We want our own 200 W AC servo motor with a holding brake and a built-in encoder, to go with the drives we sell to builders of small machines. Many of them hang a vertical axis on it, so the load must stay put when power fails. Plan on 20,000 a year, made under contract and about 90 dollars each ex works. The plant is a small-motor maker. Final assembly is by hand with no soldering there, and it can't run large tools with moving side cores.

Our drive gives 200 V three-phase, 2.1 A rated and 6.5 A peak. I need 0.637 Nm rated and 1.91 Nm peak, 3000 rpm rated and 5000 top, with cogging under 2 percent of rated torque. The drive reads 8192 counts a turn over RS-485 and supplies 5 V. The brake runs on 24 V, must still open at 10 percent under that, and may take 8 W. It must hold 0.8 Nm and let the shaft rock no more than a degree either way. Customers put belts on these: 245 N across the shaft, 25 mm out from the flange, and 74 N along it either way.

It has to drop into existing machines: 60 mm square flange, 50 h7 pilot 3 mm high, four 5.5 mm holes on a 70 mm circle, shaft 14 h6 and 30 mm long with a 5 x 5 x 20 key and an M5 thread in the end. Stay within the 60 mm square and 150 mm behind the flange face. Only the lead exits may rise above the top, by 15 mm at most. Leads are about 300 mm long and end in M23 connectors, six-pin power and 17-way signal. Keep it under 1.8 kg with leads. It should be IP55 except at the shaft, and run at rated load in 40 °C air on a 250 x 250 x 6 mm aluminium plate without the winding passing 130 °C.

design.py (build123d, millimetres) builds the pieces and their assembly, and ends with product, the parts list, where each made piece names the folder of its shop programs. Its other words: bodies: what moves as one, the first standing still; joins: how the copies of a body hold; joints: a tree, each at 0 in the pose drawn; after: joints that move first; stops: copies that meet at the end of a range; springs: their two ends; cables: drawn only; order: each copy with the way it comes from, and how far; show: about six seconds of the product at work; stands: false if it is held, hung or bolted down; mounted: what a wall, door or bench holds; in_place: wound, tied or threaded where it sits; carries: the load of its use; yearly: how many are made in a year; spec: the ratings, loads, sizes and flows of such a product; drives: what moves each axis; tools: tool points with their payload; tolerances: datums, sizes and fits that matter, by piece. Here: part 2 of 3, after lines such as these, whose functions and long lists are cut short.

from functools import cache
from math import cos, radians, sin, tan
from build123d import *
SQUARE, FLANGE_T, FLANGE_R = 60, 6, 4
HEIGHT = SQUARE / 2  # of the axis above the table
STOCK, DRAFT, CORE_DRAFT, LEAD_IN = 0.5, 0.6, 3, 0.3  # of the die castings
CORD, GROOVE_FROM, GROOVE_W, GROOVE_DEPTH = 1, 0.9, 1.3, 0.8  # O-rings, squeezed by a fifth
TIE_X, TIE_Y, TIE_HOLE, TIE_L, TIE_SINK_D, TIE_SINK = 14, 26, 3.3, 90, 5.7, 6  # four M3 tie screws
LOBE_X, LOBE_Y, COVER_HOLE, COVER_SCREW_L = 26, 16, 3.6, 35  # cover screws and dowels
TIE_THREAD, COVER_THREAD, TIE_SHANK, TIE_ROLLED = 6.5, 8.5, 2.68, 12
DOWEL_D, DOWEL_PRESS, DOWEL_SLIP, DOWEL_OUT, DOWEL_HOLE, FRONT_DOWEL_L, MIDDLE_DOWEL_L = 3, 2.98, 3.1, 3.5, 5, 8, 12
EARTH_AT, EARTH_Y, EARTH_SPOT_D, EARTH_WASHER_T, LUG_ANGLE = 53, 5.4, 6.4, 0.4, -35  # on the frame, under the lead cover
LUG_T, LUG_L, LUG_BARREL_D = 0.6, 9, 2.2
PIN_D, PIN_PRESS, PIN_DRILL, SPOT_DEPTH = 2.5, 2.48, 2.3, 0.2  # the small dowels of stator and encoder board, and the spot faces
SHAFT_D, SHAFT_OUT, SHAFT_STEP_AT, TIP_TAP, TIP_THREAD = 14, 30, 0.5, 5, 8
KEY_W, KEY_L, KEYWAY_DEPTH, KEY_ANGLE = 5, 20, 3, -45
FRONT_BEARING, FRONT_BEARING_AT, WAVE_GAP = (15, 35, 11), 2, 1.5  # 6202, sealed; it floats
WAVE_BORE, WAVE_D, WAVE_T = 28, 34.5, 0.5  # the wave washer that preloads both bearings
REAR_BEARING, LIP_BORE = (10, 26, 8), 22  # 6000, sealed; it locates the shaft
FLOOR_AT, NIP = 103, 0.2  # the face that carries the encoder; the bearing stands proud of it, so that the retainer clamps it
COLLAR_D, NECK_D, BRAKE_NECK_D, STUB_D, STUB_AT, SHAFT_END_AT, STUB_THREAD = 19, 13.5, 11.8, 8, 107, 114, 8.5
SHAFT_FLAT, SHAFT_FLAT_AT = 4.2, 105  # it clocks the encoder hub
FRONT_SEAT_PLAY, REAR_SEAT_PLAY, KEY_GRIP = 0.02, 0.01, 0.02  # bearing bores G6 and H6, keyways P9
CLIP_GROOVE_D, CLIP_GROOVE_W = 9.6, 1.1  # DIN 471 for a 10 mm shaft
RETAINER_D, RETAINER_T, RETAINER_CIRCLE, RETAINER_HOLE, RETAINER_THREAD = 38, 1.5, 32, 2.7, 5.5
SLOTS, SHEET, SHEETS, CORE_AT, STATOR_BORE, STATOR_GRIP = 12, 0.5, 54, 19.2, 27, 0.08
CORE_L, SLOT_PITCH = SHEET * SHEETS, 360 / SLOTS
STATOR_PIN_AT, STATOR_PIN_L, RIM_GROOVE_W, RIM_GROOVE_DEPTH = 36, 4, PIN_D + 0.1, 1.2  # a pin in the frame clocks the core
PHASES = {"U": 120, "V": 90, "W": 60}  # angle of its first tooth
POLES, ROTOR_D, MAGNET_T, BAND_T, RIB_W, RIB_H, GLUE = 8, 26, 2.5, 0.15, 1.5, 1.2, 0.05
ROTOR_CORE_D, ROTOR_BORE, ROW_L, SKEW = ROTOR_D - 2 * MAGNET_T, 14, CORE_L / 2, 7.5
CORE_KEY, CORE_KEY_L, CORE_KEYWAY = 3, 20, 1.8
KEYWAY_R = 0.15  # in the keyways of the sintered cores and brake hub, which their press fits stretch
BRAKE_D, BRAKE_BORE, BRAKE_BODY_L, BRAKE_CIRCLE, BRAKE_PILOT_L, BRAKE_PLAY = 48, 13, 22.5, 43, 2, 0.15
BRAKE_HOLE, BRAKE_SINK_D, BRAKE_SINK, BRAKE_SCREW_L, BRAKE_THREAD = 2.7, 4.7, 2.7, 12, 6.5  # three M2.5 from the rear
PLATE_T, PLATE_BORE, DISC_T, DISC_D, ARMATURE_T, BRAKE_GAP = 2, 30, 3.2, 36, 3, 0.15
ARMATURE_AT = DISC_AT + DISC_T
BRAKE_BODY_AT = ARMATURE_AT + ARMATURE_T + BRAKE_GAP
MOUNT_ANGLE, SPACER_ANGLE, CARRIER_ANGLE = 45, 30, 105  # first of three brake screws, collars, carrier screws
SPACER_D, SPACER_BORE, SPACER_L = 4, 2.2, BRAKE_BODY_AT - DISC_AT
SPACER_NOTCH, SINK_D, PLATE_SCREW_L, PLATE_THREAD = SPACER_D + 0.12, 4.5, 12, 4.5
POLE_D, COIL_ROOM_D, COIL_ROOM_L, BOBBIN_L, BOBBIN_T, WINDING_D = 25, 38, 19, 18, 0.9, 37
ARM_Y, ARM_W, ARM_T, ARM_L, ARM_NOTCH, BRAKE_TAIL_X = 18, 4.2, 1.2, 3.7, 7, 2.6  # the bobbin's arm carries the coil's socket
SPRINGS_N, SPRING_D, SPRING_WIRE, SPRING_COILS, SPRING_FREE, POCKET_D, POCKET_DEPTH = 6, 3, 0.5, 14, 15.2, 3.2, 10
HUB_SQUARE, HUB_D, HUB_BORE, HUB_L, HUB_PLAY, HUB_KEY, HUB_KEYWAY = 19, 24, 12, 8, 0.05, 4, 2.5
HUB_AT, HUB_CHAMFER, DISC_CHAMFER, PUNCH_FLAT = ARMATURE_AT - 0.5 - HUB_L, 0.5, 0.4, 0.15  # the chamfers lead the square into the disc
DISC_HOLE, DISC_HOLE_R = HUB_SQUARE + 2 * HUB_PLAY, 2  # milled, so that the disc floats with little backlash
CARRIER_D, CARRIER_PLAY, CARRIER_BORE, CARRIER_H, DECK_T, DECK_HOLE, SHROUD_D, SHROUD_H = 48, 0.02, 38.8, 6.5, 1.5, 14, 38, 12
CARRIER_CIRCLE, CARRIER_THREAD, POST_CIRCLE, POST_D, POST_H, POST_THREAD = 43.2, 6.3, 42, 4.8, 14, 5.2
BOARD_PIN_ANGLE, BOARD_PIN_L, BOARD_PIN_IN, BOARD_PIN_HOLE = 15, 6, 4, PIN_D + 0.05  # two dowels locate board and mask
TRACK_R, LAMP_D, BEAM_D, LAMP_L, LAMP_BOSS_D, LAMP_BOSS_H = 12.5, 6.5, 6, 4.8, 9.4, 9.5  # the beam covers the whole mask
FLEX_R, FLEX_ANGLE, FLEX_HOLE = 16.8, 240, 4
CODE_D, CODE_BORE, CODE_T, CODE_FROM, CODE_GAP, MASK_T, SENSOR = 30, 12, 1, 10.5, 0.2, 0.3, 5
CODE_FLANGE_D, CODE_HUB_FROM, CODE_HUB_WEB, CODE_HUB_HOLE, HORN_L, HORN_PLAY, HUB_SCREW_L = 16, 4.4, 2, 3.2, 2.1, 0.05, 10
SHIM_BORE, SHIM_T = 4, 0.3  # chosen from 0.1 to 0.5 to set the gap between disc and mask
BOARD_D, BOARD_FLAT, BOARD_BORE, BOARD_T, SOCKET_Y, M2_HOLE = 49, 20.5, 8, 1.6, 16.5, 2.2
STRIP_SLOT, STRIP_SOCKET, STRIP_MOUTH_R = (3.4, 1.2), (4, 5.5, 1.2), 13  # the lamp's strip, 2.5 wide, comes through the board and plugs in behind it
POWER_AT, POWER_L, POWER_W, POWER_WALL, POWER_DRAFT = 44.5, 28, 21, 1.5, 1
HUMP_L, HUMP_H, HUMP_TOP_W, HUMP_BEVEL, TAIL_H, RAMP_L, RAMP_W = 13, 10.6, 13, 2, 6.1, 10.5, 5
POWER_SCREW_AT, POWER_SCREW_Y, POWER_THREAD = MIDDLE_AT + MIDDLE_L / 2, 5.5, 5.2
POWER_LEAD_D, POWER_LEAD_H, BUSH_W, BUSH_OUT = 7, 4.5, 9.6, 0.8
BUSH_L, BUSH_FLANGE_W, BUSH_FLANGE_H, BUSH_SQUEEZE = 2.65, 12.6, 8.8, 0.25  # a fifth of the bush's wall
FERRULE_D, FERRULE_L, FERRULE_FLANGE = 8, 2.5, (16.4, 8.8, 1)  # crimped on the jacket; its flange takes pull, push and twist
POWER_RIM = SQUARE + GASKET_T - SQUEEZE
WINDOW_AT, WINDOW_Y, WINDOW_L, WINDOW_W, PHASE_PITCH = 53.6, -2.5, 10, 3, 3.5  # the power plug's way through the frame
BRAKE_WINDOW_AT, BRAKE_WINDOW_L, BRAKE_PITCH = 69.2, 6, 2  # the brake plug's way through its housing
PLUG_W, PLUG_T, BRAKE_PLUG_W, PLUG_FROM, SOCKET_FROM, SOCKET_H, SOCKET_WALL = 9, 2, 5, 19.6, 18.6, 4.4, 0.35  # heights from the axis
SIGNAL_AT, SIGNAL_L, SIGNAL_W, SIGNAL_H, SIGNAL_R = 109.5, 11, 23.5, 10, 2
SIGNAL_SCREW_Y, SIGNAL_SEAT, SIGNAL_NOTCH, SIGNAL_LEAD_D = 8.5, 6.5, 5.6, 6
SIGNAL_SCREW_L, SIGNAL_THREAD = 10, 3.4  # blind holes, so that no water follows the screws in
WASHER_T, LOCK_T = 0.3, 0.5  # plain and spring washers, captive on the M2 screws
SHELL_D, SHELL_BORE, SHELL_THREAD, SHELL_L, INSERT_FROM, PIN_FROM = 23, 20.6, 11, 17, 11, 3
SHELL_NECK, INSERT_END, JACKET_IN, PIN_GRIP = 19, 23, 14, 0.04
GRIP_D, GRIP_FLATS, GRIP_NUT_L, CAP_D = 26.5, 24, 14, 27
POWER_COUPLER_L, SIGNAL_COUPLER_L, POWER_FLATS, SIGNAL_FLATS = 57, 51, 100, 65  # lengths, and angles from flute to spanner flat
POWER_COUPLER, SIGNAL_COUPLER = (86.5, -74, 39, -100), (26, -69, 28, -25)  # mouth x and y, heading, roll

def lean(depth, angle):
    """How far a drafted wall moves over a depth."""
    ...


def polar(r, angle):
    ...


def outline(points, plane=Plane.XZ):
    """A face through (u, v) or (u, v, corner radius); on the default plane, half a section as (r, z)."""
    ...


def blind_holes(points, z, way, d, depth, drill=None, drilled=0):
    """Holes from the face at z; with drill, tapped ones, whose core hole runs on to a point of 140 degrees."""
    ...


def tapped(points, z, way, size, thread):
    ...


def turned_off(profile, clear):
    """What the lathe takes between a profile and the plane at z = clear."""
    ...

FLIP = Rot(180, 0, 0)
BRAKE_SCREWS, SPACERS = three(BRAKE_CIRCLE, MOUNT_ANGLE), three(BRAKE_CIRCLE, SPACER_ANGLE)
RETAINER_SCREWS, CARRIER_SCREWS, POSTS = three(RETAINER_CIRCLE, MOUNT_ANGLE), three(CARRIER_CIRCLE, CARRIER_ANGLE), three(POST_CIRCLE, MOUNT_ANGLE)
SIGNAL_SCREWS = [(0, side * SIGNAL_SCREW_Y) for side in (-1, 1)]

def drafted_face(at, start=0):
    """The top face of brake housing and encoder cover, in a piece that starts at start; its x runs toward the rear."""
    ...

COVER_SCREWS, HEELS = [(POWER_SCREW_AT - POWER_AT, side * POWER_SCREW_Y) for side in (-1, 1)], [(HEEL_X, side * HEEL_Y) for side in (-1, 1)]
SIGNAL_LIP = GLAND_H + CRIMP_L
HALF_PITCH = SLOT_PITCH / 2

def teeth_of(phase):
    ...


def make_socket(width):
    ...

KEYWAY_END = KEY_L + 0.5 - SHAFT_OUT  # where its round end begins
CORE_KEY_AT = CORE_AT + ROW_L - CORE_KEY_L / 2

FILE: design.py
KEYWAYS = [(KEY_W - KEY_GRIP, SHAFT_D / 2 - KEYWAY_DEPTH, -SHAFT_OUT - KEY_W, KEYWAY_END),
           (HUB_KEY - KEY_GRIP, HUB_BORE / 2 - HUB_KEYWAY, HUB_AT + HUB_KEY / 2, HUB_AT + HUB_L - HUB_KEY / 2),
           (CORE_KEY - KEY_GRIP, ROTOR_BORE / 2 - CORE_KEYWAY, CORE_KEY_AT + CORE_KEY / 2, CORE_KEY_AT + CORE_KEY_L - CORE_KEY / 2)]


def make_key():
    with BuildPart() as part:
        Box(KEY_W, KEY_W, KEY_L, align=(Align.MIN, Align.CENTER, Align.MIN))
        chamfer(part.edges().filter_by(Axis.Z), 0.25)
    return part.part


def round_key(width, length):
    with BuildPart() as part:
        with BuildSketch(Plane.YZ):
            with Locations((0, length / 2)):
                SlotOverall(length, width, rotation=90)
        extrude(amount=width)
    return part.part


def lead_in(bore):
    """The chamfer of a bore that opens at z = 0."""
    with BuildPart() as part:
        Cone(bore / 2 + 0.5, bore / 2, 0.5, align=(Align.CENTER, Align.CENTER, Align.MIN))
    return part.part


def rotor_core_section(bore=ROTOR_BORE):
    """The poles lie half the skew off the keyway, so that the second core, turned over, has them on the other side."""
    with BuildSketch() as sketch:
        Circle(ROTOR_CORE_D / 2)
        with PolarLocations(ROTOR_CORE_D / 2, POLES, 180 / POLES + SKEW / 2):  # ribs space the magnets
            RectangleRounded(2 * RIB_H, RIB_W, 0.3)
        Circle(bore / 2, mode=Mode.SUBTRACT)
        RectangleRounded(ROTOR_BORE / 2 + CORE_KEY - CORE_KEYWAY + 0.2, CORE_KEY + 0.04, KEYWAY_R, align=(Align.MIN, Align.CENTER), mode=Mode.SUBTRACT)
    return sketch.sketch


def make_rotor_core(bore=ROTOR_BORE):
    with BuildPart() as part:
        extrude(rotor_core_section(bore), amount=ROW_L)
        add([lead_in(ROTOR_BORE), Pos(0, 0, ROW_L) * FLIP * lead_in(ROTOR_BORE)], mode=Mode.SUBTRACT)
    return part.part


def make_magnet():
    with BuildPart() as part:
        with BuildSketch():
            Circle(ROTOR_D / 2)
            Circle(ROTOR_CORE_D / 2 + GLUE, mode=Mode.SUBTRACT)
            apex = (RIB_W / 2 + GLUE) / sin(radians(180 / POLES))
            Polygon((apex, 0), (apex + 20, -lean(20, 180 / POLES)), (apex + 20, lean(20, 180 / POLES)), align=None, mode=Mode.INTERSECT)
        extrude(amount=ROW_L)
    return part.part


def tube(outer, inner, length):
    with BuildPart() as part:
        with BuildSketch():
            Circle(outer / 2)
            Circle(inner / 2, mode=Mode.SUBTRACT)
        extrude(amount=length)
    return part.part


def make_magnet_band():
    return tube(ROTOR_D + 2 * BAND_T, ROTOR_D, CORE_L)


def bearing_ring(size, outer):
    bore, outside, width = size
    race = bore + 0.32 * (outside - bore)
    with BuildPart() as part:
        add(tube(outside, race + 0.6, width) if outer else tube(race, bore, width))
        chamfer([e for e in part.edges().filter_by(GeomType.CIRCLE) if abs(2 * e.radius - (outside if outer else bore)) < 0.01], 0.3)
    return part.part


def make_wave_washer():
    """Three waves, 3 high when free; it presses on the front bearing's outer ring with more than the shaft's rated thrust."""
    high = WAVE_GAP + 0.1
    rims = [Edge.make_spline([Vector(*polar(r, a), (high - WAVE_T) * (1 + cos(radians(3 * a))) / 2) for a in range(0, 360, 10)], periodic=True)
            for r in (WAVE_BORE / 2, WAVE_D / 2)]
    with BuildPart() as part:
        add(Solid.extrude(Face.make_surface_from_curves(*rims), (0, 0, WAVE_T)))
    return part.part


def make_circlip():
    with BuildPart() as part:
        with BuildSketch():
            with Locations((0, -0.35)):
                Circle(6.3)
            with Locations((-1.9, 5.8), (1.9, 5.8)):
                Circle(1.5)
                Circle(0.6, mode=Mode.SUBTRACT)
            Circle(CLIP_GROOVE_D / 2, mode=Mode.SUBTRACT)
            Rectangle(1, 9, align=(Align.CENTER, Align.MIN), mode=Mode.SUBTRACT)
        extrude(amount=1)
    return part.part


def make_bearing_retainer():
    with BuildPart() as part:
        add(tube(RETAINER_D, LIP_BORE, RETAINER_T))
        with Locations(*RETAINER_SCREWS):
            Hole(RETAINER_HOLE / 2)
    return part.part


# ---------------------------------------------------------------- brake

SPRINGS = [polar(BRAKE_CIRCLE / 2, 360 / SPRINGS_N * k) for k in range(SPRINGS_N)]


def make_brake_body():
    with BuildPart() as part:
        revolve(outline([(BRAKE_BORE / 2, 0), (POLE_D / 2, 0), (POLE_D / 2, COIL_ROOM_L), (COIL_ROOM_D / 2, COIL_ROOM_L), (COIL_ROOM_D / 2, 0),
                         (BRAKE_D / 2, 0), (BRAKE_D / 2, BRAKE_BODY_L), (BRAKE_BORE / 2, BRAKE_BODY_L)]), Axis.Z)
        with Locations(*SPRINGS):
            Hole(POCKET_D / 2, POCKET_DEPTH)
        add(tapped(SPACERS, 0, 1, 2, PLATE_THREAD) + tapped(BRAKE_SCREWS, BRAKE_BODY_L, -1, 2.5, BRAKE_THREAD), mode=Mode.SUBTRACT)
    return part.part


CHEEK_R, DRUM_R, WINDING_FROM = COIL_ROOM_D / 2 - 0.2, POLE_D / 2 + 0.3 + BOBBIN_T, BOBBIN_T + 0.25
BOBBIN = [(POLE_D / 2 + 0.1, 0), (CHEEK_R, 0), (CHEEK_R, BOBBIN_T), (DRUM_R, WINDING_FROM), (DRUM_R, BOBBIN_L - WINDING_FROM),
          (CHEEK_R, BOBBIN_L - BOBBIN_T), (CHEEK_R, BOBBIN_L), (POLE_D / 2 + 0.3, BOBBIN_L)]
BOBBIN_AT = BRAKE_BODY_AT + COIL_ROOM_L - BOBBIN_L
BRAKE_TAILS = [(side * BRAKE_TAIL_X, ARM_Y) for side in (-1, 1)]


@cache
def make_bobbin():
    with BuildPart() as part:
        revolve(outline(BOBBIN), Axis.Z)
        with Locations(*[(x, y - 0.5, 0) for x, y in BRAKE_TAILS]):  # notches for the coil's two ends
            Box(2 * BRAKE_TAIL_X - ARM_W, 2, WINDING_FROM, align=(Align.CENTER, Align.MIN, Align.MIN), mode=Mode.SUBTRACT)
        with BuildSketch():
            with Locations((0, ARM_Y)):
                Rectangle(ARM_W, ARM_T)
        extrude(amount=ARM_L, dir=(0, 0, -1), taper=0.6)
    return part.part


@cache
def make_brake_coil():
    """1450 turns of 0.19 mm wire: 89 ohms, 6.5 W at 24 V. Its skeined ends run along the bobbin's arm to the socket's legs."""
    with BuildPart() as part:
        with Locations((0, 0, WINDING_FROM)):
            add(tube(WINDING_D, 2 * DRUM_R, BOBBIN_L - 2 * WINDING_FROM))
        with BuildSketch(Plane.XY.offset(WINDING_FROM)):
            with Locations(*BRAKE_TAILS):
                Circle(0.25)
        extrude(amount=BRAKE_WINDOW_AT + 0.3 - BOBBIN_AT - WINDING_FROM)
    return part.part


def make_brake_socket():
    with BuildPart() as part:
        add(make_socket(BRAKE_PLUG_W))
        with Locations(*[(x, 0, 0) for x, _ in BRAKE_TAILS]):
            Box(0.6, 0.6, SOCKET_FROM - ARM_Y + 0.4, align=(Align.CENTER, Align.CENTER, Align.MAX))
    return part.part


def make_potting():
    with BuildPart() as part:
        with Locations((0, 0, BRAKE_BODY_AT + 0.2 - BOBBIN_AT)):
            add(tube(COIL_ROOM_D, POLE_D, BOBBIN_AT - BRAKE_BODY_AT - 0.2))
        add([make_bobbin(), make_brake_coil()], mode=Mode.SUBTRACT)
    return part.part


def make_brake_spring():
    return tube(SPRING_D, SPRING_D - 2 * SPRING_WIRE, POCKET_DEPTH + BRAKE_GAP)


def armature_section():
    """Three notches guide it on the collars, and the fourth clears the coil's socket."""
    with BuildSketch() as sketch:
        Circle(BRAKE_D / 2)
        with PolarLocations(BRAKE_CIRCLE / 2 + 3, 3, SPACER_ANGLE):
            SlotCenterToCenter(6.2, SPACER_NOTCH, mode=Mode.SUBTRACT)
        with Locations((0, ARM_Y - ARM_T + 0.2)):
            RectangleRounded(ARM_NOTCH, 10, 1, align=(Align.CENTER, Align.MIN), mode=Mode.SUBTRACT)
        fillet([v for v in sketch.vertices() if Vector(v).length > BRAKE_D / 2 - 0.01 and v.Y ** 2 > 0.01], 1)
        Circle(BRAKE_BORE / 2, mode=Mode.SUBTRACT)
    return sketch.sketch


def make_armature():
    with BuildPart() as part:
        extrude(armature_section(), amount=ARMATURE_T)
    return part.part


def make_fixed_plate():
    with BuildPart() as part:
        add(tube(BRAKE_D, PLATE_BORE, PLATE_T))
        with Locations(*[Location((*p, 0), (180, 0, 0)) for p in SPACERS]):
            CounterSinkHole(SPACER_BORE / 2, SINK_D / 2, counter_sink_angle=90)
    return part.part


def make_collar():
    return tube(SPACER_D, SPACER_BORE, SPACER_L)


def make_friction_disc(skin=0):
    """With skin, as it leaves the mould."""
    square = lambda more: RectangleRounded(DISC_HOLE + 2 * more, DISC_HOLE + 2 * more, DISC_HOLE_R + more, rotation=45)
    with BuildPart() as part:
        with BuildSketch(Plane.XY.offset(-skin)):
            Circle(DISC_D / 2)
        extrude(amount=DISC_T + 2 * skin)
        for face in (Plane.XY.offset(-skin), Plane(FLIP).offset(-DISC_T - skin)):
            with BuildSketch(face):
                square(DISC_CHAMFER + skin)
            extrude(amount=DISC_CHAMFER + 2 * skin, taper=45, mode=Mode.SUBTRACT)
        with BuildSketch():
            square(-skin)
        extrude(amount=DISC_T, mode=Mode.SUBTRACT)
    return part.part


def hub_section(bore=HUB_BORE):
    with BuildSketch() as sketch:
        Rectangle(HUB_SQUARE, HUB_SQUARE, rotation=45)
        Circle(HUB_D / 2, mode=Mode.INTERSECT)
        Circle(bore / 2, mode=Mode.SUBTRACT)
        RectangleRounded(HUB_BORE / 2 + 1.8, HUB_KEY + 0.04, KEYWAY_R, align=(Align.MIN, Align.CENTER), mode=Mode.SUBTRACT)  # DIN 6885 keyway
    return sketch.sketch


def make_brake_hub(bore=HUB_BORE):
    with BuildPart() as part:
        with BuildSketch():
            Rectangle(HUB_SQUARE, HUB_SQUARE, rotation=45)
        extrude(amount=HUB_L - HUB_CHAMFER)
        with BuildSketch(Plane.XY.offset(HUB_L - HUB_CHAMFER)):
            Rectangle(HUB_SQUARE - 2 * PUNCH_FLAT, HUB_SQUARE - 2 * PUNCH_FLAT, rotation=45)
        extrude(amount=HUB_CHAMFER, taper=45)
        corner, shoulder = HUB_D / 2 - PUNCH_FLAT, HUB_L - HUB_CHAMFER
        revolve(outline([(0, 0), (HUB_D / 2, 0), (HUB_D / 2, shoulder), (corner, shoulder), (corner - HUB_CHAMFER, HUB_L), (0, HUB_L)]), Axis.Z, mode=Mode.INTERSECT)
        extrude(hub_section(bore), amount=HUB_L, mode=Mode.INTERSECT)
        add(lead_in(HUB_BORE), mode=Mode.SUBTRACT)
    return part.part


# ---------------------------------------------------------------- encoder

CARRIER_R = (CARRIER_D - CARRIER_PLAY) / 2
CARRIER_FOOT = [(CARRIER_BORE / 2 - 1, 0), (CARRIER_R - LEAD_IN, 0), (CARRIER_R, LEAD_IN), (CARRIER_R, 3), (CARRIER_R + 1.5, 3)]
DECK = CARRIER_H - DECK_T
LAMP, FLEX = (0, -TRACK_R), polar(FLEX_R, FLEX_ANGLE)
BOARD_PINS = [polar(POST_CIRCLE / 2, BOARD_PIN_ANGLE + turn) for turn in (0, 180)]


@cache
def cast_encoder_carrier():
    outer, inner, shroud = CARRIER_D / 2 + 0.4, CARRIER_BORE / 2, SHROUD_D / 2
    with BuildPart() as part:
        revolve(outline([(inner, -STOCK), (outer, -STOCK), (outer - 0.1, 2.7), (CARRIER_R - 0.05, 2.9), (CARRIER_R - 0.2, CARRIER_H), (DECK_HOLE / 2 + 0.15, CARRIER_H),
                         (DECK_HOLE / 2, DECK), (inner - 0.4, DECK, 0.8)]), Axis.Z)
        shroud_wall = [(shroud - 2, CARRIER_H), (shroud + 0.2, CARRIER_H), (shroud, SHROUD_H), (shroud - 1.6, SHROUD_H)]
        revolve(outline(shroud_wall), Axis.Z)
        gap = [(-3.6, CARRIER_H), (3.6, CARRIER_H), (4, SHROUD_H), (-4, SHROUD_H)]  # where the flexible strip passes
        extrude(outline(gap, Plane.YZ.rotated((0, 0, FLEX_ANGLE))), amount=shroud + 1, dir=polar(1, FLEX_ANGLE), mode=Mode.SUBTRACT)
        with Locations(*[(*p, CARRIER_H) for p in POSTS + BOARD_PINS]):
            Cone(POST_D / 2 + 0.25, POST_D / 2, POST_H + STOCK - CARRIER_H, align=(Align.CENTER, Align.CENTER, Align.MIN))
        with Locations((*LAMP, CARRIER_H)):
            Cone(LAMP_BOSS_D / 2, LAMP_BOSS_D / 2 - 0.2, LAMP_BOSS_H - CARRIER_H, align=(Align.CENTER, Align.CENTER, Align.MIN))
        with BuildSketch(Plane.XY.offset(CARRIER_H)):  # a web ties the lamp's boss to the shroud
            with Locations(LAMP):
                Rectangle(LAMP_D, shroud - TRACK_R - 0.8, align=(Align.CENTER, Align.MAX))
        extrude(amount=LAMP_BOSS_H - CARRIER_H, taper=CORE_DRAFT)
    return part.part


def make_encoder_carrier():
    with BuildPart() as part:
        add(cast_encoder_carrier())
        revolve(turned_off(CARRIER_FOOT, -1), Axis.Z, mode=Mode.SUBTRACT)
        with Locations((0, 0, POST_H)):
            Cylinder(CARRIER_D / 2, 1, align=(Align.CENTER, Align.CENTER, Align.MIN), mode=Mode.SUBTRACT)
        add(tapped(POSTS, POST_H, -1, 2, POST_THREAD) + blind_holes(BOARD_PINS, POST_H, -1, PIN_PRESS, BOARD_PIN_IN + 0.5, PIN_DRILL, BOARD_PIN_IN + 1.5), mode=Mode.SUBTRACT)
        for points, d in ((CARRIER_SCREWS, M2_HOLE), ([LAMP], LAMP_D + 0.1), ([FLEX], FLEX_HOLE)):
            with Locations(*points):
                Hole(d / 2)
    return part.part


# The disc's bore has play on the hub, so that its track can be centred on the hub's bore under a microscope, to 0.01 mm,
# with the index toward the horn; it is then bonded to the flange.
CODE_HUB_R, HORN_FROM, HORN_X = CODE_BORE / 2 - GLUE, CODE_HUB_FROM - HORN_L, SHAFT_FLAT + HORN_PLAY
CODE_HUB_BORE_END = SHAFT_END_AT + SHIM_T - FLOOR_AT
CODE_HUB_TOP = CODE_HUB_BORE_END + CODE_HUB_WEB
CODE_HUB_OUTSIDE = [(CODE_HUB_R - LEAD_IN, HORN_FROM), (CODE_HUB_R, HORN_FROM + LEAD_IN), (CODE_HUB_R, CODE_FROM + CODE_T), (CODE_FLANGE_D / 2, CODE_FROM + CODE_T)]
CODE_HUB_BORE = [(SHAFT_FLAT, HORN_FROM), (SHAFT_FLAT, CODE_HUB_FROM), (STUB_D / 2, CODE_HUB_FROM + LEAD_IN), (STUB_D / 2, CODE_HUB_BORE_END), (CODE_HUB_HOLE / 2, CODE_HUB_BORE_END)]


def make_encoder_hub():
    with BuildPart() as part:
        revolve(outline([*CODE_HUB_OUTSIDE, (CODE_FLANGE_D / 2, CODE_HUB_TOP), (CODE_HUB_HOLE / 2, CODE_HUB_TOP), *CODE_HUB_BORE[::-1]]), Axis.Z)
        with Locations((HORN_X, 0, CODE_HUB_FROM)):  # what is left of the skirt is the horn, which lies on the shaft's flat
            Box(CODE_BORE, CODE_BORE, HORN_L, align=(Align.MAX, Align.CENTER, Align.MAX), mode=Mode.SUBTRACT)
    return part.part


def make_code_disc():
    return tube(CODE_D, CODE_BORE, CODE_T)


def make_lamp():
    """A can with a point-source chip at the focus of its lens."""
    can, lens = LAMP_D / 2, BEAM_D / 2
    with BuildPart() as part:
        revolve(outline([(0, -0.6), (can + 0.5, -0.6), (can + 0.5, 0), (can, 0), (can, LAMP_L - 1.4), (lens, LAMP_L - 1.4), (lens, LAMP_L, 1.3), (0, LAMP_L)]), Axis.Z)
        with Locations((-1.25, 0, -0.6), (1.25, 0, -0.6)):
            Box(0.5, 0.5, 1.4, align=(Align.CENTER, Align.CENTER, Align.MAX))
    return part.part


def block(length, width, height):
    with BuildPart() as part:
        Box(length, width, height, align=(Align.CENTER, Align.CENTER, Align.MIN))
    return part.part


MASK_FROM = CODE_FROM + CODE_T + CODE_GAP


def make_mask():
    """It is aligned to the board's two dowel holes under a microscope, and then bonded on the detector."""
    return block(SENSOR - 1, SENSOR - 1, MASK_T)


def make_detector():
    return block(SENSOR, SENSOR, POST_H - MASK_FROM - MASK_T)


def make_encoder_board():
    with BuildPart() as part:
        with BuildSketch():
            Circle(BOARD_D / 2)
            with Locations((0, BOARD_FLAT)):  # the lead's cores pass over this flat
                Rectangle(BOARD_D, BOARD_D, align=(Align.CENTER, Align.MIN), mode=Mode.SUBTRACT)
            Circle(BOARD_BORE / 2, mode=Mode.SUBTRACT)
            with Locations(*POSTS):
                Circle(M2_HOLE / 2, mode=Mode.SUBTRACT)
            with Locations(*BOARD_PINS):
                Circle(BOARD_PIN_HOLE / 2, mode=Mode.SUBTRACT)
            with Locations(FLEX):
                SlotOverall(*STRIP_SLOT, rotation=FLEX_ANGLE + 90, mode=Mode.SUBTRACT)
        extrude(amount=BOARD_T)
    return part.part


def make_encoder_socket():
    """JST GH, five ways, side entry; its mouth is toward +y."""
    with BuildPart() as part:
        add(block(9.5, 4.1, 4.25))
        with Locations((0, 1, 0.6)):
            Box(7.6, 4.1, 3, align=(Align.CENTER, Align.CENTER, Align.MIN), mode=Mode.SUBTRACT)
    return part.part


def make_encoder_plug():
    with BuildPart() as part:
        add(block(7.5, 5, 2.9))
    return part.part


# ---------------------------------------------------------------- bought parts


def make_earth_lug():
    with BuildPart() as part:
        with BuildSketch():
            Circle(2.8)
            Rectangle(LUG_L, 2, align=(Align.MIN, Align.CENTER))
            Circle(1.6, mode=Mode.SUBTRACT)
        extrude(amount=LUG_T)
        with BuildSketch(Plane.YZ.offset(LUG_L - 4)):
            with Locations((0, LUG_BARREL_D / 2)):
                Circle(LUG_BARREL_D / 2)
        extrude(amount=4)
    return part.part


def screw(size, length, head="socket"):
    """ISO 4762, ISO 7045, ISO 7380 or ISO 10642, from the face that bears."""
    r, tip = size / 2, 0.12 * size
    across, high, key = {"socket": {2: (3.8, 2, 1.5), 2.5: (4.5, 2.5, 2), 3: (5.5, 3, 2.5)}, "pan": {2: (4, 1.6, 2), 2.5: (5, 2.1, 2.8), 3: (5.6, 2.4, 3)},
                         "button": {3: (5.7, 1.65, 2)}, "sunk": {2: (SINK_D - 0.02, 0, 1.3)}}[head][size]
    crown = {"socket": [(r, 0), (across / 2, 0), (across / 2, 0.9 * high), (across / 2 - 0.1 * high, high)],
             "button": [(r, 0), (across / 2, 0), (across / 2, 0.25), (0.37 * across, 0.85 * high, 1.5), (0.21 * across, high)],
             "pan": [(r, 0), (across / 2, 0), (across / 2, high, 0.55 * high)], "sunk": [(r, r - across / 2), (across / 2, 0)]}[head]
    with BuildPart() as part:
        revolve(outline([(0, -length), (r - tip, -length), (r, tip - length), *crown, (0, high)]), Axis.Z)
        with BuildSketch(Plane.XY.offset(high)):
            if head == "pan":
                Rectangle(key, 0.2 * size)
                Rectangle(0.2 * size, key)
            else:
                RegularPolygon(key / 2, 6, major_radius=False)
        extrude(amount=-0.55 * (high or 1.6), mode=Mode.SUBTRACT)
    return part.part


def make_lock_washer():
    with BuildPart() as part:
        add(tube(4.2, 2.1, LOCK_T))
        Box(3, 0.2, 2, align=(Align.MIN, Align.CENTER, Align.CENTER), mode=Mode.SUBTRACT)
    return part.part


def make_toothed_washer():
    with BuildPart() as part:
        add(tube(6, 3.2, EARTH_WASHER_T))
        with PolarLocations(3, 9):
            Box(1.4, 0.3, 2, mode=Mode.SUBTRACT)
    return part.part


def dowel(d, length):
    with BuildPart() as part:
        Cylinder(d / 2, length, align=(Align.CENTER, Align.CENTER, Align.MIN))
        chamfer(part.edges().filter_by(GeomType.CIRCLE), d / 10)
    return part.part


def o_ring(bore):
    with BuildPart() as part:
        Torus((bore + CORD) / 2, CORD / 2)
    return part.part


def make_coupler_shell():
    r = SHELL_D / 2
    thread = [p for k in range(1, SHELL_THREAD) for p in ((r + 0.04, k, 0.42), (r - 0.26, k + 0.5, 0.42))]
    with BuildPart() as part:
        revolve(outline([(SHELL_BORE / 2, 0), (r - 0.5, 0), *thread, (r, SHELL_THREAD, 0.42), (r, SHELL_L - 3), (r - 0.7, SHELL_L - 2.6), (r - 0.7, SHELL_L - 1.6),
                         (r, SHELL_L - 1.2), (r, SHELL_L), (r - 0.5, SHELL_L), (r - 0.5, SHELL_L + GRIP_NUT_L), (SHELL_NECK / 2, SHELL_L + GRIP_NUT_L),
                         (SHELL_NECK / 2, INSERT_END), (SHELL_BORE / 2, INSERT_END)]), Axis.Z)
        with Locations((0, r, 0)):  # the flute that shows where the key lies
            Box(1.8, 1.4, SHELL_THREAD + 1, align=(Align.CENTER, Align.CENTER, Align.MIN), mode=Mode.SUBTRACT)
        with Locations((0, SHELL_BORE / 2, 0.5)):
            Box(1.8, 1.6, INSERT_FROM - 0.5, align=(Align.CENTER, Align.CENTER, Align.MIN))
    return part.part


def coupler_grip(lead, length, flats):
    nut, cap, end = GRIP_D / 2, CAP_D / 2, SHELL_L + GRIP_NUT_L
    with BuildPart() as part:
        revolve(outline([(SHELL_D / 2 - 0.5, SHELL_L), (nut, SHELL_L, 1), (nut, end - 0.6), (nut - 0.6, end - 0.6), (nut - 0.6, end), (cap, end), (cap, end + 4),
                         (cap - 0.3, end + 4.2), (cap, end + 4.4), (cap, length, 4.5), (lead / 2, length), (lead / 2, length - 10),
                         (SHELL_D / 2 - 2.5, length - JACKET_IN), (SHELL_D / 2 - 2.5, end), (SHELL_D / 2 - 0.5, end)]), Axis.Z)
        with PolarLocations(GRIP_FLATS / 2, 2, 90 + flats), Locations((0, 0, SHELL_L)):
            Box(3, 14, GRIP_NUT_L - 0.3, align=(Align.MIN, Align.CENTER, Align.MIN), mode=Mode.SUBTRACT)
    return part.part


POWER_PINS = [polar(4.5, 30 + 60 * k) for k in range(6)]

SIGNAL_PINS = [polar(6.3, 90 + 360 / 11 * (k + 0.5)) for k in range(11)] + [polar(3.3, 90 + 72 * k) for k in range(5)] + [(0, 0)]


def coupler_insert(pins, d):
    """The insulator, with the sleeve that lines the shell."""
    with BuildPart() as part:
        revolve(outline([(0, INSERT_FROM), (SHELL_BORE / 2 - 0.8, INSERT_FROM), (SHELL_BORE / 2 - 0.8, 0.6), (SHELL_BORE / 2, 0.6), (SHELL_BORE / 2, INSERT_END), (0, INSERT_END)]), Axis.Z)
        with Locations((0, SHELL_BORE / 2, 0)):
            Box(1.8, 2, INSERT_FROM, align=(Align.CENTER, Align.CENTER, Align.MIN), mode=Mode.SUBTRACT)
        with Locations(*pins):
            Hole((d - PIN_GRIP) / 2)
    return part.part


def coupler_pin(d):
    with BuildPart() as part:
        revolve(outline([(0, PIN_FROM), (d / 2, PIN_FROM, 0.45 * d), (d / 2, INSERT_END), (0, INSERT_END)]), Axis.Z)
    return part.part


# ---------------------------------------------------------------- places


def station(at, turn=0):
    """On the axis, so far behind the flange face."""
    return Plane.YZ.offset(at).location * Pos(0, HEIGHT) * Rot(0, 0, turn)


def coupler_place(x, y, heading, roll):
    return Plane((x, y, CAP_D / 2), x_dir=(*polar(1, heading + 90), 0), z_dir=(*polar(1, heading), 0)).location * Rot(0, 0, roll)


def world(at, x, y):
    return (at, x, HEIGHT + y)


POWER_PLACE, SIGNAL_PLACE = Pos(POWER_AT, 0, POWER_RIM), station(0) * drafted_face(SIGNAL_AT).location
POWER_END, SIGNAL_END = coupler_place(*POWER_COUPLER), coupler_place(*SIGNAL_COUPLER)
BOARD_AT = FLOOR_AT + POST_H
BOARD_TOP = BOARD_AT + BOARD_T
EARTH_SEAT = Pos(EARTH_AT, EARTH_Y, SQUARE - SPOT_DEPTH)
LUG_PLACE = EARTH_SEAT * Pos(0, 0, EARTH_WASHER_T) * Rot(0, 0, LUG_ANGLE)
POWER_PLUG, BRAKE_PLUG = (Pos(at, y, HEIGHT) * Rot(0, 0, -90) for at, y in ((WINDOW_AT, WINDOW_Y), (BRAKE_WINDOW_AT, 0)))
ROWS = [(CORE_AT, KEY_ANGLE + SKEW / 2), (CORE_AT + ROW_L, KEY_ANGLE - SKEW / 2)]  # where each row of magnets starts, and its first pole
SLOT_ANGLES = [HALF_PITCH + SLOT_PITCH * k for k in range(SLOTS)]
TEETH = [angle for phase in PHASES for angle in teeth_of(phase)]
LEAD_SEATS = [POWER_PLACE * Pos(*p, TAIL_H) for p in COVER_SCREWS] + [SIGNAL_PLACE * Pos(*p, SIGNAL_SEAT) for p in SIGNAL_SCREWS]
GROOVE_MID = GROOVE_FROM + GROOVE_W / 2

# ---------------------------------------------------------------- leads and wires


def routed(d, finish, stations):
    """Through places, each with its heading."""
    return {"d": d, "finish": finish, "through": [["frame", list(Vector(point)), list(Vector(way).normalized())] for point, way in stations]}


def cable(d, finish, points, start, end):
    """Through the points, leaving the first along start and reaching the last along end."""
    points = [Vector(p) for p in points]
    ways = [Vector(start), *[(b - a) / (b - a).length ** 2 + (c - b) / (c - b).length ** 2 for a, b, c in zip(points, points[1:], points[2:])], Vector(end)]
    return routed(d, finish, zip(points, ways))


def into(coupler, length):
    """The last points of a lead's jacket, and its way into the coupler."""
    points = [(coupler * Pos(0, 0, z)).position for z in (length + 1, length - 7, length - JACKET_IN)]
    return points, points[2] - points[1]


def core_to(pin, d, colour, coupler, length, way):
    """A core from the jacket's end to the crimp barrel of its pin."""
    return cable(d, f"{colour} plastic", [(coupler * Pos(*(0.35 * v for v in pin), length - JACKET_IN)).position, (coupler * Pos(*pin, INSERT_END)).position], way, way)


JACKET_END, LEAD_Z = POWER_AT + BUSH_L + FERRULE_L, POWER_RIM + POWER_LEAD_H
POWER_LOOP = [(31, 1, 70), (26, 4, 78), (28, 9, 89), (40, 14, 100), (58, 17, 104), (83, 18, 104), (105, 16, 98), (125, 12, 86), (141, 5, 69), (151, -4, 48), (150, -15, 29), (143, -26, 17)]
SIGNAL_LOOP = [(110, 4, 81), (117, 13, 86), (136, 28, 76), (155, 35, 57), (165, 29, 33), (163, 7, 10), (146, -17, 3), (122, -25, 3), (99, -32, 7), (84, -38, 12)]
(POWER_TAIL, POWER_WAY), (SIGNAL_TAIL, SIGNAL_WAY) = into(POWER_END, POWER_COUPLER_L), into(SIGNAL_END, SIGNAL_COUPLER_L)
CORE_COLOURS = {"U": "red", "V": "white", "W": "blue", "PE": "green"}
CORE_PLACES = {"U": (-1.9, 0), "V": (-0.95, -1.65), "W": (0.95, -1.65), "PE": (1.9, 0)}  # in the power lead's section
PHASE_ROWS = [WINDOW_Y + PHASE_PITCH * k for k in (-1, 0, 1)]  # in the power plug
SIGNAL_CORES = {"+5V": "red", "GND": "black", "DATA+": "blue", "DATA-": "white", "SHIELD": "grey"}
SIGNAL_FOOT, PLUG_AT, PLUG_MOUTH = SIGNAL_PLACE.position, BOARD_TOP + 2.1, SOCKET_Y + 3.95
# The cores' slack lets the encoder cover come 40 mm off before the plug is drawn: place, height, heading, pitch
SERVICE_LOOP = [(SIGNAL_AT - 0.7, SIGNAL_FOOT.Z - HEIGHT, -90, 0.85), (SIGNAL_AT - 0.7, 26.9, -90, 0.85), (SIGNAL_AT + 1.9, 24.3, 0, 0.85), (PLUG_AT + 8, 24.3, 0, 0.85),
                (PLUG_AT + 12, 20.3, -90, 0.85), (PLUG_AT + 12, 11, -90, 1), (PLUG_AT + 9, 8, 180, 1), (PLUG_AT + 6, 11, 90, 1),
                (PLUG_AT + 6, PLUG_MOUTH, 90, 1.25), (PLUG_AT + 3, PLUG_MOUTH + 3, 180, 1.25), (PLUG_AT, PLUG_MOUTH, -90, 1.25)]
# The earth core makes a loop in the cover's tail, so that it is the last to part: places and headings
EARTH_LOOP = [((JACKET_END, CORE_PLACES["PE"][0], LEAD_Z), (1, 0, -0.1)), ((POWER_SCREW_AT, 1.8, 64.8), (1, 0.1, 0)), ((66, 4, 64.6), (1, 0.12, -0.1)), ((70.2, -0.2, 63.9), (-0.05, -1, -0.2)),
              ((65.4, -3.9, 62.2), (-1, 0.25, -0.25)), ((LUG_PLACE * Pos(LUG_L, 0, LUG_BARREL_D / 2)).position, (*polar(1, LUG_ANGLE + 180), 0))]
FLEX_ENDS = [polar(1, FLEX_ANGLE + 90 * side) for side in (-1, 1)]  # across the lamp's strip
# Up through carrier and board, then inward to the socket's mouth
STRIP_WAY = [*[(h, FLEX) for h in (DECK - 0.2, CARRIER_H + 1, POST_H, POST_H + BOARD_T)], (POST_H + BOARD_T + STRIP_SOCKET[2] / 2, polar(STRIP_MOUTH_R, FLEX_ANGLE))]
EARTH_BOND = [(POWER_END * Pos(*p, INSERT_END + 0.6)).position for p in (POWER_PINS[3], polar(SHELL_NECK / 2, 210))]  # from the earth pin to the shell

# Rails, all from the drive in its cabinet, which is left out:
#   200 V three-phase, 2.1 A rated, 6.5 A peak: power coupler, 0.5 mm2 cores U, V, W, keyed plug, connection ring, terminal pins, coils.
#   Earth: power coupler and its shell, core PE, crimped lug on the frame.
#   24 V, 0.27 A from the drive's brake relay: power coupler, two brake cores, keyed plug, brake coil.
#   5 V, 0.1 A and the RS-485 pair: signal coupler, encoder lead, keyed plug, encoder board; from there the flexible strip to the lamp.
# The machine's stop circuit cuts the 200 V and the 24 V, and the springs close the brake.
# Fuses, overload protection and the brake coil's varistor are in the cabinet; the motor has none.
CABLES = [
    cable(POWER_LEAD_D, "black rubber", [(JACKET_END, 0, LEAD_Z), (POWER_AT - BUSH_OUT, 0, LEAD_Z), (41.5, 0, LEAD_Z), *POWER_LOOP, *POWER_TAIL], (-1, 0, 0), POWER_WAY),
    cable(SIGNAL_LEAD_D, "black rubber", [SIGNAL_FOOT, SIGNAL_FOOT + (0, 0, SIGNAL_LIP), SIGNAL_FOOT + (0, 0, SIGNAL_H), *SIGNAL_LOOP, *SIGNAL_TAIL], (0, 0, 1), SIGNAL_WAY),
    *[core_to(pin, 1.4, colour, POWER_END, POWER_COUPLER_L, POWER_WAY) for pin, colour in zip(POWER_PINS, [*CORE_COLOURS.values(), "yellow", "yellow"])],
    cable(1.2, "green plastic", EARTH_BOND, *[EARTH_BOND[1] - EARTH_BOND[0]] * 2),
    *[core_to(SIGNAL_PINS[2 * k], 0.8, colour, SIGNAL_END, SIGNAL_COUPLER_L, SIGNAL_WAY) for k, colour in enumerate(SIGNAL_CORES.values())],
    *[cable(1.3, f"{CORE_COLOURS[name]} plastic", [(JACKET_END, y, LEAD_Z + z), (WINDOW_AT, row, SQUARE)], (1, (row - y) / 5, 0), (0, 0, -1))
      for name, (y, z), row in zip(PHASES, CORE_PLACES.values(), PHASE_ROWS)],
    routed(1.3, "green plastic", EARTH_LOOP),
    *[routed(1, "yellow plastic", [((JACKET_END, side * 0.95, LEAD_Z + 1.65), (1, 0, -0.2)), ((POWER_AT + HUMP_L - 2, y, 65.1), (1, 0, -0.2)),
                                   ((BRAKE_WINDOW_AT - 4, y, SQUARE + 4), (1, 0, 0)), ((BRAKE_WINDOW_AT, side * BRAKE_PITCH / 2, SQUARE), (0, 0, -1))])
      for side, y in ((-1, -1.2), (1, 0.3))],
    *[routed(0.8, f"{colour} plastic", [(world(at, pitch * (k - 2), y), (cos(radians(way)), 0, sin(radians(way)))) for at, y, way, pitch in SERVICE_LOOP])
      for k, colour in enumerate(SIGNAL_CORES.values())],
    # The two tracks of the lamp's flexible strip
    *[cable(0.3, "orange plastic", [world(FLOOR_AT + DECK - 2, side * 1.25, -TRACK_R), world(FLOOR_AT + DECK - 2.5, FLEX[0] / 2 + x / 2, FLEX[1] + 0.8 + side * -0.7),
                                    *[world(FLOOR_AT + h, u + x / 2, v + y / 2) for h, (u, v) in STRIP_WAY]],
            (-0.5, -0.3, -1), (0, *polar(-1, FLEX_ANGLE))) for side, (x, y) in zip((-1, 1), FLEX_ENDS)],
]

# ---------------------------------------------------------------- the product


def copies(name, count):
    return [f"{name}-{k + 1}" for k in range(count)]


def made(name, material, finish, **more):
    return {name: {"folder": name.lower().replace(" ", "_"), "material": material, "finish": finish, **more}}


def bought(name, what, finish=None, material=None, grams=None, **more):
    known = {"finish": finish, "material": material, "grams": grams}
    return {name: {"bought": what, **{key: value for key, value in known.items() if value}, **more}}


def put(names, way, travel):
    return {"put": [names] if isinstance(names, str) else names, "from": list(way), "travel": travel}


def radial(angle):
    return (0, *polar(1, angle))


FRONT, REAR, ABOVE = (-1, 0, 0), (1, 0, 0), (0, 0, 1)
ROOF_UP = tuple(Plane(SIGNAL_PLACE).z_dir)
LAMINATIONS, LINERS, WEDGES, TERMINAL_PINS = copies("Lamination", SHEETS), copies("Slot liner", SLOTS), copies("Slot wedge", SLOTS), copies("Terminal pin", 2 * SLOTS)
MAGNETS, ROTOR_CORES = copies("Magnet", 2 * POLES), copies("Rotor core", 2)
COILS = [name for phase in PHASES for name in copies(f"Coil {phase}", 4)]
BRAKE_SPRINGS = copies("Brake spring", len(SPRINGS))
POWER_UNIT = ["Power shell-1", "Power grip-1", "Power insert-1", *copies("Power pin", len(POWER_PINS))]
SIGNAL_UNIT = ["Signal shell-1", "Signal grip-1", "Signal insert-1", *copies("Signal pin", len(SIGNAL_PINS))]
POWER_COUPLER_NAME, SIGNAL_COUPLER_NAME = "M23 power cable coupler, 6 pins, 630 V 20 A, IP67", "M23 signal cable coupler, 17 pins, IP67"
POWER_PAIR, BRAKE_PAIR = "low connector pair, 3 ways, keyed and latched, 250 V 6.5 A, 130 C", "low connector pair, 2 ways, keyed and latched, 50 V 2 A"
WASHERS = ("Washer", "Lock washer")
THREADLOCKED = [(copies("Tie screw", 4), "Front shield-1"), (copies("Plate screw", 3) + copies("Brake screw", 3), "Brake body-1"), (["Hub screw-1"], "Shaft-1"),
                (copies("Board screw", 3), "Encoder carrier-1"), (copies("Cover screw", 4) + copies("Retainer screw", 3) + copies("Carrier screw", 3), "Brake housing-1"),
                (copies("Power lead screw", 2), "Middle plate-1"), (copies("Encoder lead screw", 2), "Encoder cover-1")]
FRONT_BEARING_NAME, REAR_BEARING_NAME = "ball bearing 6202-2RS C3", "ball bearing 6000-2RS C3"  # the wider clearance leaves room for the inner rings' press fit
MAGNET_WIRE = "enamelled copper wire 0.45 mm, class F, 60 turns"

product = {
    "name": "AC servo motor, 200 W, with holding brake",
    "yearly": 20000,
    "pieces": {
        **made("Front shield", "aluminium A380", "black paint", inside="aluminium"),  # flange face and pilot are masked and stay bright
        **made("Frame", "aluminium 6063-T6", "black paint"),
        **made("Middle plate", "aluminium A380", "black paint"),
        **made("Brake housing", "aluminium A380", "black paint"),
        **made("Encoder cover", "aluminium A380", "black paint"),
        **made("Tie screw", "bolt steel 23MnB4", "zinc steel", threads=[{"male": True, "d": 3, "pitch": 0.5, "from": [0, 0, -TIE_L], "to": [0, 0, TIE_ROLLED - TIE_L]}]),
        **made("Power lead cover", "PBT-GF30 V0", "black plastic"),
        **made("Power lead bush", "rubber NBR", "black rubber"),
        **made("Power gasket", "rubber NBR", "black rubber"),
        **made("Encoder lead cover", "PBT-GF30 V0", "black plastic"),
        **made("Encoder lead bush", "rubber NBR", "black rubber"),
        **made("Rating label", "PET", "#d8d8d4 plastic"),
        **made("Approval label", "PET", "#b8b8b4 plastic"),
        **made("Seal label", "PET", "#6a705c plastic"),
        **made("Lamination", "electrical steel M400-50A", "steel"),
        **made("End insulator", "PA6-GF30 V0", "black plastic"),
        **made("Terminal insulator", "PA6-GF30 V0", "black plastic"),
        **made("Slot wedge", "PA6-GF30 V0", "white plastic"),
        **made("Connection ring", "FR4", "green"),
        **made("Encoder board", "FR4", "green"),
        **made("Shaft", "steel C45", "steel"),
        **made("Rotor core", "sintered steel", "steel"),
        **made("Bearing retainer", "steel DC01", "zinc steel"),
        **made("Brake body", "sintered steel", "blackened steel"),  # pure iron powder, MPIF FF-0000, for its permeability
        **made("Bobbin", "PBT-GF30 V0", "white plastic"),
        **made("Brake spring", "spring steel", "steel"),
        **made("Armature", "steel DC01", "zinc steel"),
        **made("Fixed plate", "steel DC01", "zinc steel"),
        **made("Collar", "free-cutting steel 11SMnPb30", "zinc steel"),
        **made("Friction disc", "bakelite", "#4a3b2a plastic"),  # a friction lining bound with phenolic resin
        **made("Brake hub", "sintered steel", "steel"),
        **made("Encoder carrier", "aluminium A380", "aluminium"),
        **made("Encoder hub", "brass C360", "brass"),
        **bought("Coil U", MAGNET_WIRE, "copper", "copper", 6.6),  # wire, paper, tape and resin are bought, and shaped in place
        **bought("Coil V", MAGNET_WIRE, "copper", "copper", 6.6),
        **bought("Coil W", MAGNET_WIRE, "copper", "copper", 6.6),
        **bought("Slot liner", "aramid slot paper 0.2 x 31.4, from the reel", "#e8e0c4 plastic", "aramid paper", 0.16),
        **bought("Terminal pin", "tinned terminal pin 0.6 x 5", "tin", "brass", 0.012),
        **bought("Brake coil", "enamelled copper wire 0.19 mm, 1450 turns, 24 V 6.5 W", "copper", "copper", 38),
        **bought("Potting", "epoxy potting resin", "black plastic", "epoxy", 0.9),
        **bought("Magnet", "NdFeB arc magnet N42SH, R13 x 2.5 x 13.5", "nickel", "NdFeB", 1.9),
        **bought("Magnet band", "glass-fibre banding tape in epoxy", "#c9c39a plastic", "glass fibre", 0.6),
        **bought("Front bearing inner", FRONT_BEARING_NAME, "steel", "bearing steel 100Cr6"),
        **bought("Front bearing outer", FRONT_BEARING_NAME, "steel", "bearing steel 100Cr6"),
        **bought("Rear bearing inner", REAR_BEARING_NAME, "steel", "bearing steel 100Cr6"),
        **bought("Rear bearing outer", REAR_BEARING_NAME, "steel", "bearing steel 100Cr6"),
        **bought("Wave washer", f"wave spring washer {WAVE_BORE} x {WAVE_D} x {WAVE_T} for a 35 mm bearing, free height 3, 100 N at 1.5", "blackened steel", "spring steel", 1.25, flexible=True),
        **bought("Circlip", "circlip DIN 471 10x1", "blackened steel", "spring steel", 0.4, flexible=True),
        **bought("Key", "parallel key DIN 6885 B 5x5x20", "steel", "steel C45", 3.9),
        **bought("Hub key", "parallel key DIN 6885 A 4x4x8", "steel", "steel C45", 0.9),
        **bought("Core key", "parallel key DIN 6885 A 3x3x20", "steel", "steel C45", 1.4),
        **bought("Housing O-ring", "ORING 52x1", material="rubber NBR"),
        **bought("Cover O-ring", "ORING 50x1", material="rubber NBR"),
        **bought("Front dowel", f"ISO2338 3x{FRONT_DOWEL_L}"),
        **bought("Middle dowel", f"ISO2338 3x{MIDDLE_DOWEL_L}"),
        **bought("Stator pin", f"ISO2338 {PIN_D}x{STATOR_PIN_L}"),
        **bought("Board pin", f"ISO2338 {PIN_D}x{BOARD_PIN_L}"),
        **bought("Cover screw", f"ISO4762 M3x{COVER_SCREW_L}", "blackened steel"),
        **bought("Brake screw", f"ISO4762 M2.5x{BRAKE_SCREW_L}"),
        **bought("Plate screw", f"ISO10642 M2x{PLATE_SCREW_L}"),
        **bought("Retainer screw", "ISO7045 M2.5x6"),
        **bought("Carrier screw", "ISO4762 M2x12"),
        **bought("Board screw", "ISO7045 M2x6"),
        **bought("Hub screw", f"ISO7380 M3x{HUB_SCREW_L}"),
        **bought("Earth screw", "ISO7045 M3x5"),
        **bought("Power lead screw", "ISO4762 M2x12", "blackened steel"),
        **bought("Encoder lead screw", f"ISO4762 M2x{SIGNAL_SCREW_L}", "blackened steel"),
        **bought("Washer", "ISO7089 M2"),
        **bought("Lock washer", "spring lock washer DIN 127 M2", "zinc steel", "spring steel", 0.03),
        **bought("Cover sleeve", "knurled compression limiter for M2, 3.6 x 2.2 x 7.5", "zinc steel", "steel", 0.37),
        **bought("Strip sleeve", "silicone sleeving 4 x 3", "white rubber", "silicone", 0.01),
        **bought("Earth washer", "spring washer DIN 137 A 3.2 x 6", "zinc steel", "spring steel", 0.06),
        **bought("Toothed washer", "serrated lock washer DIN 6798 A 3.2", "zinc steel", "spring steel", 0.06),
        **bought("Shim", "shim ring DIN 988 4x8x0.3", "steel", "spring steel", 0.09),
        **bought("Lead ferrule", "crimp flange for a 7 mm cable, 16.4 x 8.8", "tin", "brass", 1),
        **bought("Encoder ferrule", "crimp sleeve for a 6 mm cable, closed to a 7.4 hexagon", "tin", "brass", 0.7),
        **bought("Earth lug", "crimp ring terminal M3, 0.5 mm2", "tin", "copper", 0.25),
        **bought("Code disc", "glass encoder disc 30 x 12 x 1, 2048 lines with index and pole tracks", "clear", "glass", 1.5),
        **bought("Lamp", "infrared point-source LED with collimating lens, 850 nm, 6 mm beam parallel within 1.5 degrees, 1.5 V 20 mA 0.03 W", "clear", "glass", 0.5),
        **bought("Mask", "glass encoder reticle 4 x 4, 2048 lines", "chrome", "glass", 0.02),
        **bought("Detector", "photodiode array for encoders with amplifiers, comparators and lamp control, 5 x 5, 125 C", "black plastic", "epoxy", 0.1),
        **bought("Encoder socket", "JST GH connector pair, 5 ways, keyed", "white plastic", "PA6", 0.2),
        **bought("Encoder plug", "JST GH connector pair, 5 ways, keyed", "white plastic", "PA6", 0.1),
        **bought("Lamp socket", "socket for a flexible strip, 4 ways at 0.5 mm, with flip lock", "white plastic", "PA6", 0.05),
        **bought("Counter", "5 V microcontroller with quadrature counter and serial port, 5 x 5, 125 C", "black plastic", "epoxy", 0.1),
        **bought("Line driver", "RS-485 transceiver, 5 V, SO-8, 125 C", "black plastic", "epoxy", 0.1),
        **bought("Power socket", POWER_PAIR, "white plastic", "PA6-GF30 V0", 0.2),
        **bought("Power plug", POWER_PAIR, "white plastic", "PA6-GF30 V0", 0.3),
        **bought("Brake socket", BRAKE_PAIR, "white plastic", "PA6", 0.1),
        **bought("Brake plug", BRAKE_PAIR, "white plastic", "PA6", 0.2),
        **bought("Power shell", POWER_COUPLER_NAME, "nickel", "brass", 20),
        **bought("Power grip", POWER_COUPLER_NAME, "black plastic", "PA6", 30),  # with its metal gland inside
        **bought("Power insert", POWER_COUPLER_NAME, "black plastic", "PA6", 6),
        **bought("Power pin", POWER_COUPLER_NAME, "gold", "brass", 0.6),
        **bought("Signal shell", SIGNAL_COUPLER_NAME, "nickel", "brass", 20),
        **bought("Signal grip", SIGNAL_COUPLER_NAME, "black plastic", "PA6", 30),
        **bought("Signal insert", SIGNAL_COUPLER_NAME, "black plastic", "PA6", 6),
        **bought("Signal pin", SIGNAL_COUPLER_NAME, "gold", "brass", 0.15),
    },
    "bodies": {  # the friction disc turns with the rotor, but also floats along its hub
        "frame": ["Frame-1"],
        "rotor": ["Shaft-1", "Key-1", "Core key-1", *ROTOR_CORES, *MAGNETS, "Magnet band-1", "Front bearing inner-1", "Rear bearing inner-1", "Circlip-1",
                  "Hub key-1", "Brake hub-1", "Friction disc-1", "Shim-1", "Encoder hub-1", "Code disc-1", "Hub screw-1"],
        "armature": ["Armature-1"],
    },
    # The housings' seating faces get liquid gasket, which also stops the two seams under the power gasket; it is no piece
    "joins": [
        *[[name, into_piece, "glue"] for screws, into_piece in THREADLOCKED for name in screws],  # medium threadlocker
        *[[a, b, "glue"] for a, b in zip(LAMINATIONS, LAMINATIONS[1:])],  # bonding varnish
        *[[name, "Frame-1", "press"] for name in LAMINATIONS],  # shrunk in
        # The hot frame outgrows that fit: class F epoxy on the core's rim, cured at 100 C, keeps the core fast and passes its heat
        *[[name, "Frame-1", "glue"] for name in LAMINATIONS],
        *[[name, "End insulator-1", "glue"] for name in LINERS + COILS],  # impregnating resin
        *[[wedge, liner, "glue"] for wedge, liner in zip(WEDGES, LINERS)],
        ["End insulator-1", LAMINATIONS[0], "glue"], ["Terminal insulator-1", LAMINATIONS[-1], "glue"],
        *[join for k, pin in enumerate(TERMINAL_PINS) for join in (["Terminal insulator-1", pin, "overmould"], [pin, COILS[k // 2], "solder"], [pin, "Connection ring-1", "solder"])],
        ["Power socket-1", "Connection ring-1", "solder"],
        *[[name, "Shaft-1", "press"] for name in (*ROTOR_CORES, "Front bearing inner-1", "Rear bearing inner-1", "Brake hub-1", "Key-1", "Hub key-1", "Core key-1")],
        *[[name, ROTOR_CORES[k // POLES], "glue"] for k, name in enumerate(MAGNETS)],
        ["Magnet band-1", "Magnet-1", "glue"],
        ["Circlip-1", "Shaft-1", "snap"],
        ["Front dowel-1", "Front shield-1", "press"], ["Middle dowel-1", "Middle plate-1", "press"], ["Stator pin-1", "Frame-1", "press"],
        *[[name, "Encoder carrier-1", "press"] for name in copies("Board pin", 2)], *[["Power lead cover-1", name, "overmould"] for name in copies("Cover sleeve", 2)],
        ["Brake coil-1", "Bobbin-1", "linked"], ["Potting-1", "Brake body-1", "glue"], ["Potting-1", "Bobbin-1", "glue"],
        ["Brake socket-1", "Bobbin-1", "glue"], ["Brake socket-1", "Brake coil-1", "solder"],
        ["Code disc-1", "Encoder hub-1", "glue"], ["Lamp-1", "Encoder carrier-1", "glue"], ["Mask-1", "Detector-1", "glue"],
        ["Strip sleeve-1", "Encoder carrier-1", "glue"],
        ["Detector-1", "Encoder board-1", "solder"], ["Encoder socket-1", "Encoder board-1", "solder"],
        ["Lamp socket-1", "Encoder board-1", "solder"], ["Counter-1", "Encoder board-1", "solder"], ["Line driver-1", "Encoder board-1", "solder"],
        *[[pin, unit[2], "press"] for unit in (POWER_UNIT, SIGNAL_UNIT) for pin in unit[3:]],  # the contacts click into their inserts
        ["Rating label-1", "Frame-1", "glue"], ["Approval label-1", "Encoder cover-1", "glue"], ["Seal label-1", "Brake housing-1", "glue"],
    ],
    "joints": [
        {"name": "shaft", "type": "hinge", "on": "frame", "moves": "rotor", "at": world(0, 0, 0), "axis": FRONT, "after": {"brake": BRAKE_GAP}},
        # The brake coil draws the armature back, and the springs return it
        {"name": "brake", "type": "slide", "on": "frame", "moves": "armature", "at": world(ARMATURE_AT, 0, 0), "axis": REAR, "range": [0, BRAKE_GAP]},
    ],
    "stops": [{"joint": "brake", "at": 0, "between": ["Armature-1", "Friction disc-1"]}, {"joint": "brake", "at": BRAKE_GAP, "between": ["Armature-1", "Brake body-1"]}],
    "springs": [{"copy": name, "from": ["armature", world(BRAKE_BODY_AT - BRAKE_GAP, *p)], "to": ["frame", world(BRAKE_BODY_AT + POCKET_DEPTH, *p)]} for name, p in zip(BRAKE_SPRINGS, SPRINGS)],
    "drives": [
        # All twelve coils act on all sixteen magnets; 3000 rpm rated, 5000 at the top
        {"joint": "shaft", "by": ["Coil U-1", "Magnet-1"], "rated": 0.637, "peak": 1.91, "speed": 18000, "brake": True},
    ],
    "tools": [{"on": "Shaft-1", "at": world(-25, 0, 0), "payload_kg": 25}],
    "cables": CABLES,
    "order": [
        {"group": "terminals", "steps": [{"put": TERMINAL_PINS}, put("Terminal insulator-1", FRONT, 10)]},  # it is moulded round its pins
        {"group": "ring", "steps": [{"put": ["Connection ring-1"]}, put("Power socket-1", REAR, 10)]},
        {"group": "stator", "steps": [
            {"put": LAMINATIONS[:1]}, *[put(name, REAR, 5) for name in LAMINATIONS[1:]],
            put("End insulator-1", FRONT, 10), put("@terminals", REAR, 10), put(LINERS, REAR, 40),
            {"put": COILS, "in_place": "wound"}, put(WEDGES, FRONT, 40), put("@ring", REAR, 10)]},
        {"group": "frame", "steps": [{"put": ["Frame-1"]}, put("Stator pin-1", ABOVE, 10), put("@stator", REAR, 50)]},
        {"group": "rotor", "steps": [
            {"put": ["Shaft-1"]}, put("Core key-1", radial(KEY_ANGLE), 10), *[put(name, REAR, 100) for name in ROTOR_CORES],
            *[put(name, radial(ROWS[k // POLES][1] + 360 / POLES * k), 10) for k, name in enumerate(MAGNETS)],
            {"put": ["Magnet band-1"], "in_place": "wound"}, put("Hub key-1", radial(KEY_ANGLE), 10), put("Brake hub-1", REAR, 60)]},
        {"group": "front", "steps": [{"put": ["Front shield-1"]}, put("Front dowel-1", REAR, 10), put("Housing O-ring-1", REAR, 10), put("Wave washer-1", REAR, 20)]},
        {"group": "middle", "steps": [{"put": ["Middle plate-1"]}, put("Middle dowel-1", REAR, 15), put("Housing O-ring-2", FRONT, 10), put("Housing O-ring-3", REAR, 10)]},
        {"group": "brake coil", "steps": [{"put": ["Bobbin-1"]}, put("Brake socket-1", ABOVE, 10), {"put": ["Brake coil-1"], "in_place": "wound"}]},
        # A square mandrel centres and clocks the friction disc until the plate's screws are tight; the springs then keep it so
        {"group": "brake", "steps": [
            {"put": ["Brake body-1"]}, put("@brake coil", FRONT, 30), {"put": ["Potting-1"], "in_place": "poured"}, put(BRAKE_SPRINGS, FRONT, 15),
            put("Armature-1", FRONT, 10), put(copies("Collar", 3), FRONT, 10), put("Friction disc-1", FRONT, 10), put("Fixed plate-1", FRONT, 10),
            put(copies("Plate screw", 3), FRONT, 15)]},
        {"group": "lamp", "steps": [{"put": ["Encoder carrier-1"]}, put(copies("Board pin", 2), REAR, 10), put("Lamp-1", FRONT, 15), put("Strip sleeve-1", REAR, 15)]},
        {"group": "disc", "steps": [{"put": ["Encoder hub-1"]}, put("Code disc-1", FRONT, 15), put("Shim-1", FRONT, 15)]},
        {"group": "board", "steps": [{"put": ["Encoder board-1"]}, put("Detector-1", FRONT, 5), put("Mask-1", FRONT, 5), put(["Encoder socket-1", "Lamp socket-1", "Counter-1", "Line driver-1"], REAR, 10)]},
        # Each lead comes as a tested harness, with its coupler, plugs, ferrule and bush on it, and the encoder's with its cover too
        {"group": "cover", "steps": [
            {"put": ["Encoder cover-1"]}, put("Encoder lead bush-1", ABOVE, 15), put("Encoder ferrule-1", ROOF_UP, 10), put("Encoder lead cover-1", ROOF_UP, 15),
            *[put([f"{name}-3", f"{name}-4"], ROOF_UP, 15) for name in WASHERS], put(copies("Encoder lead screw", 2), ROOF_UP, 15)]},
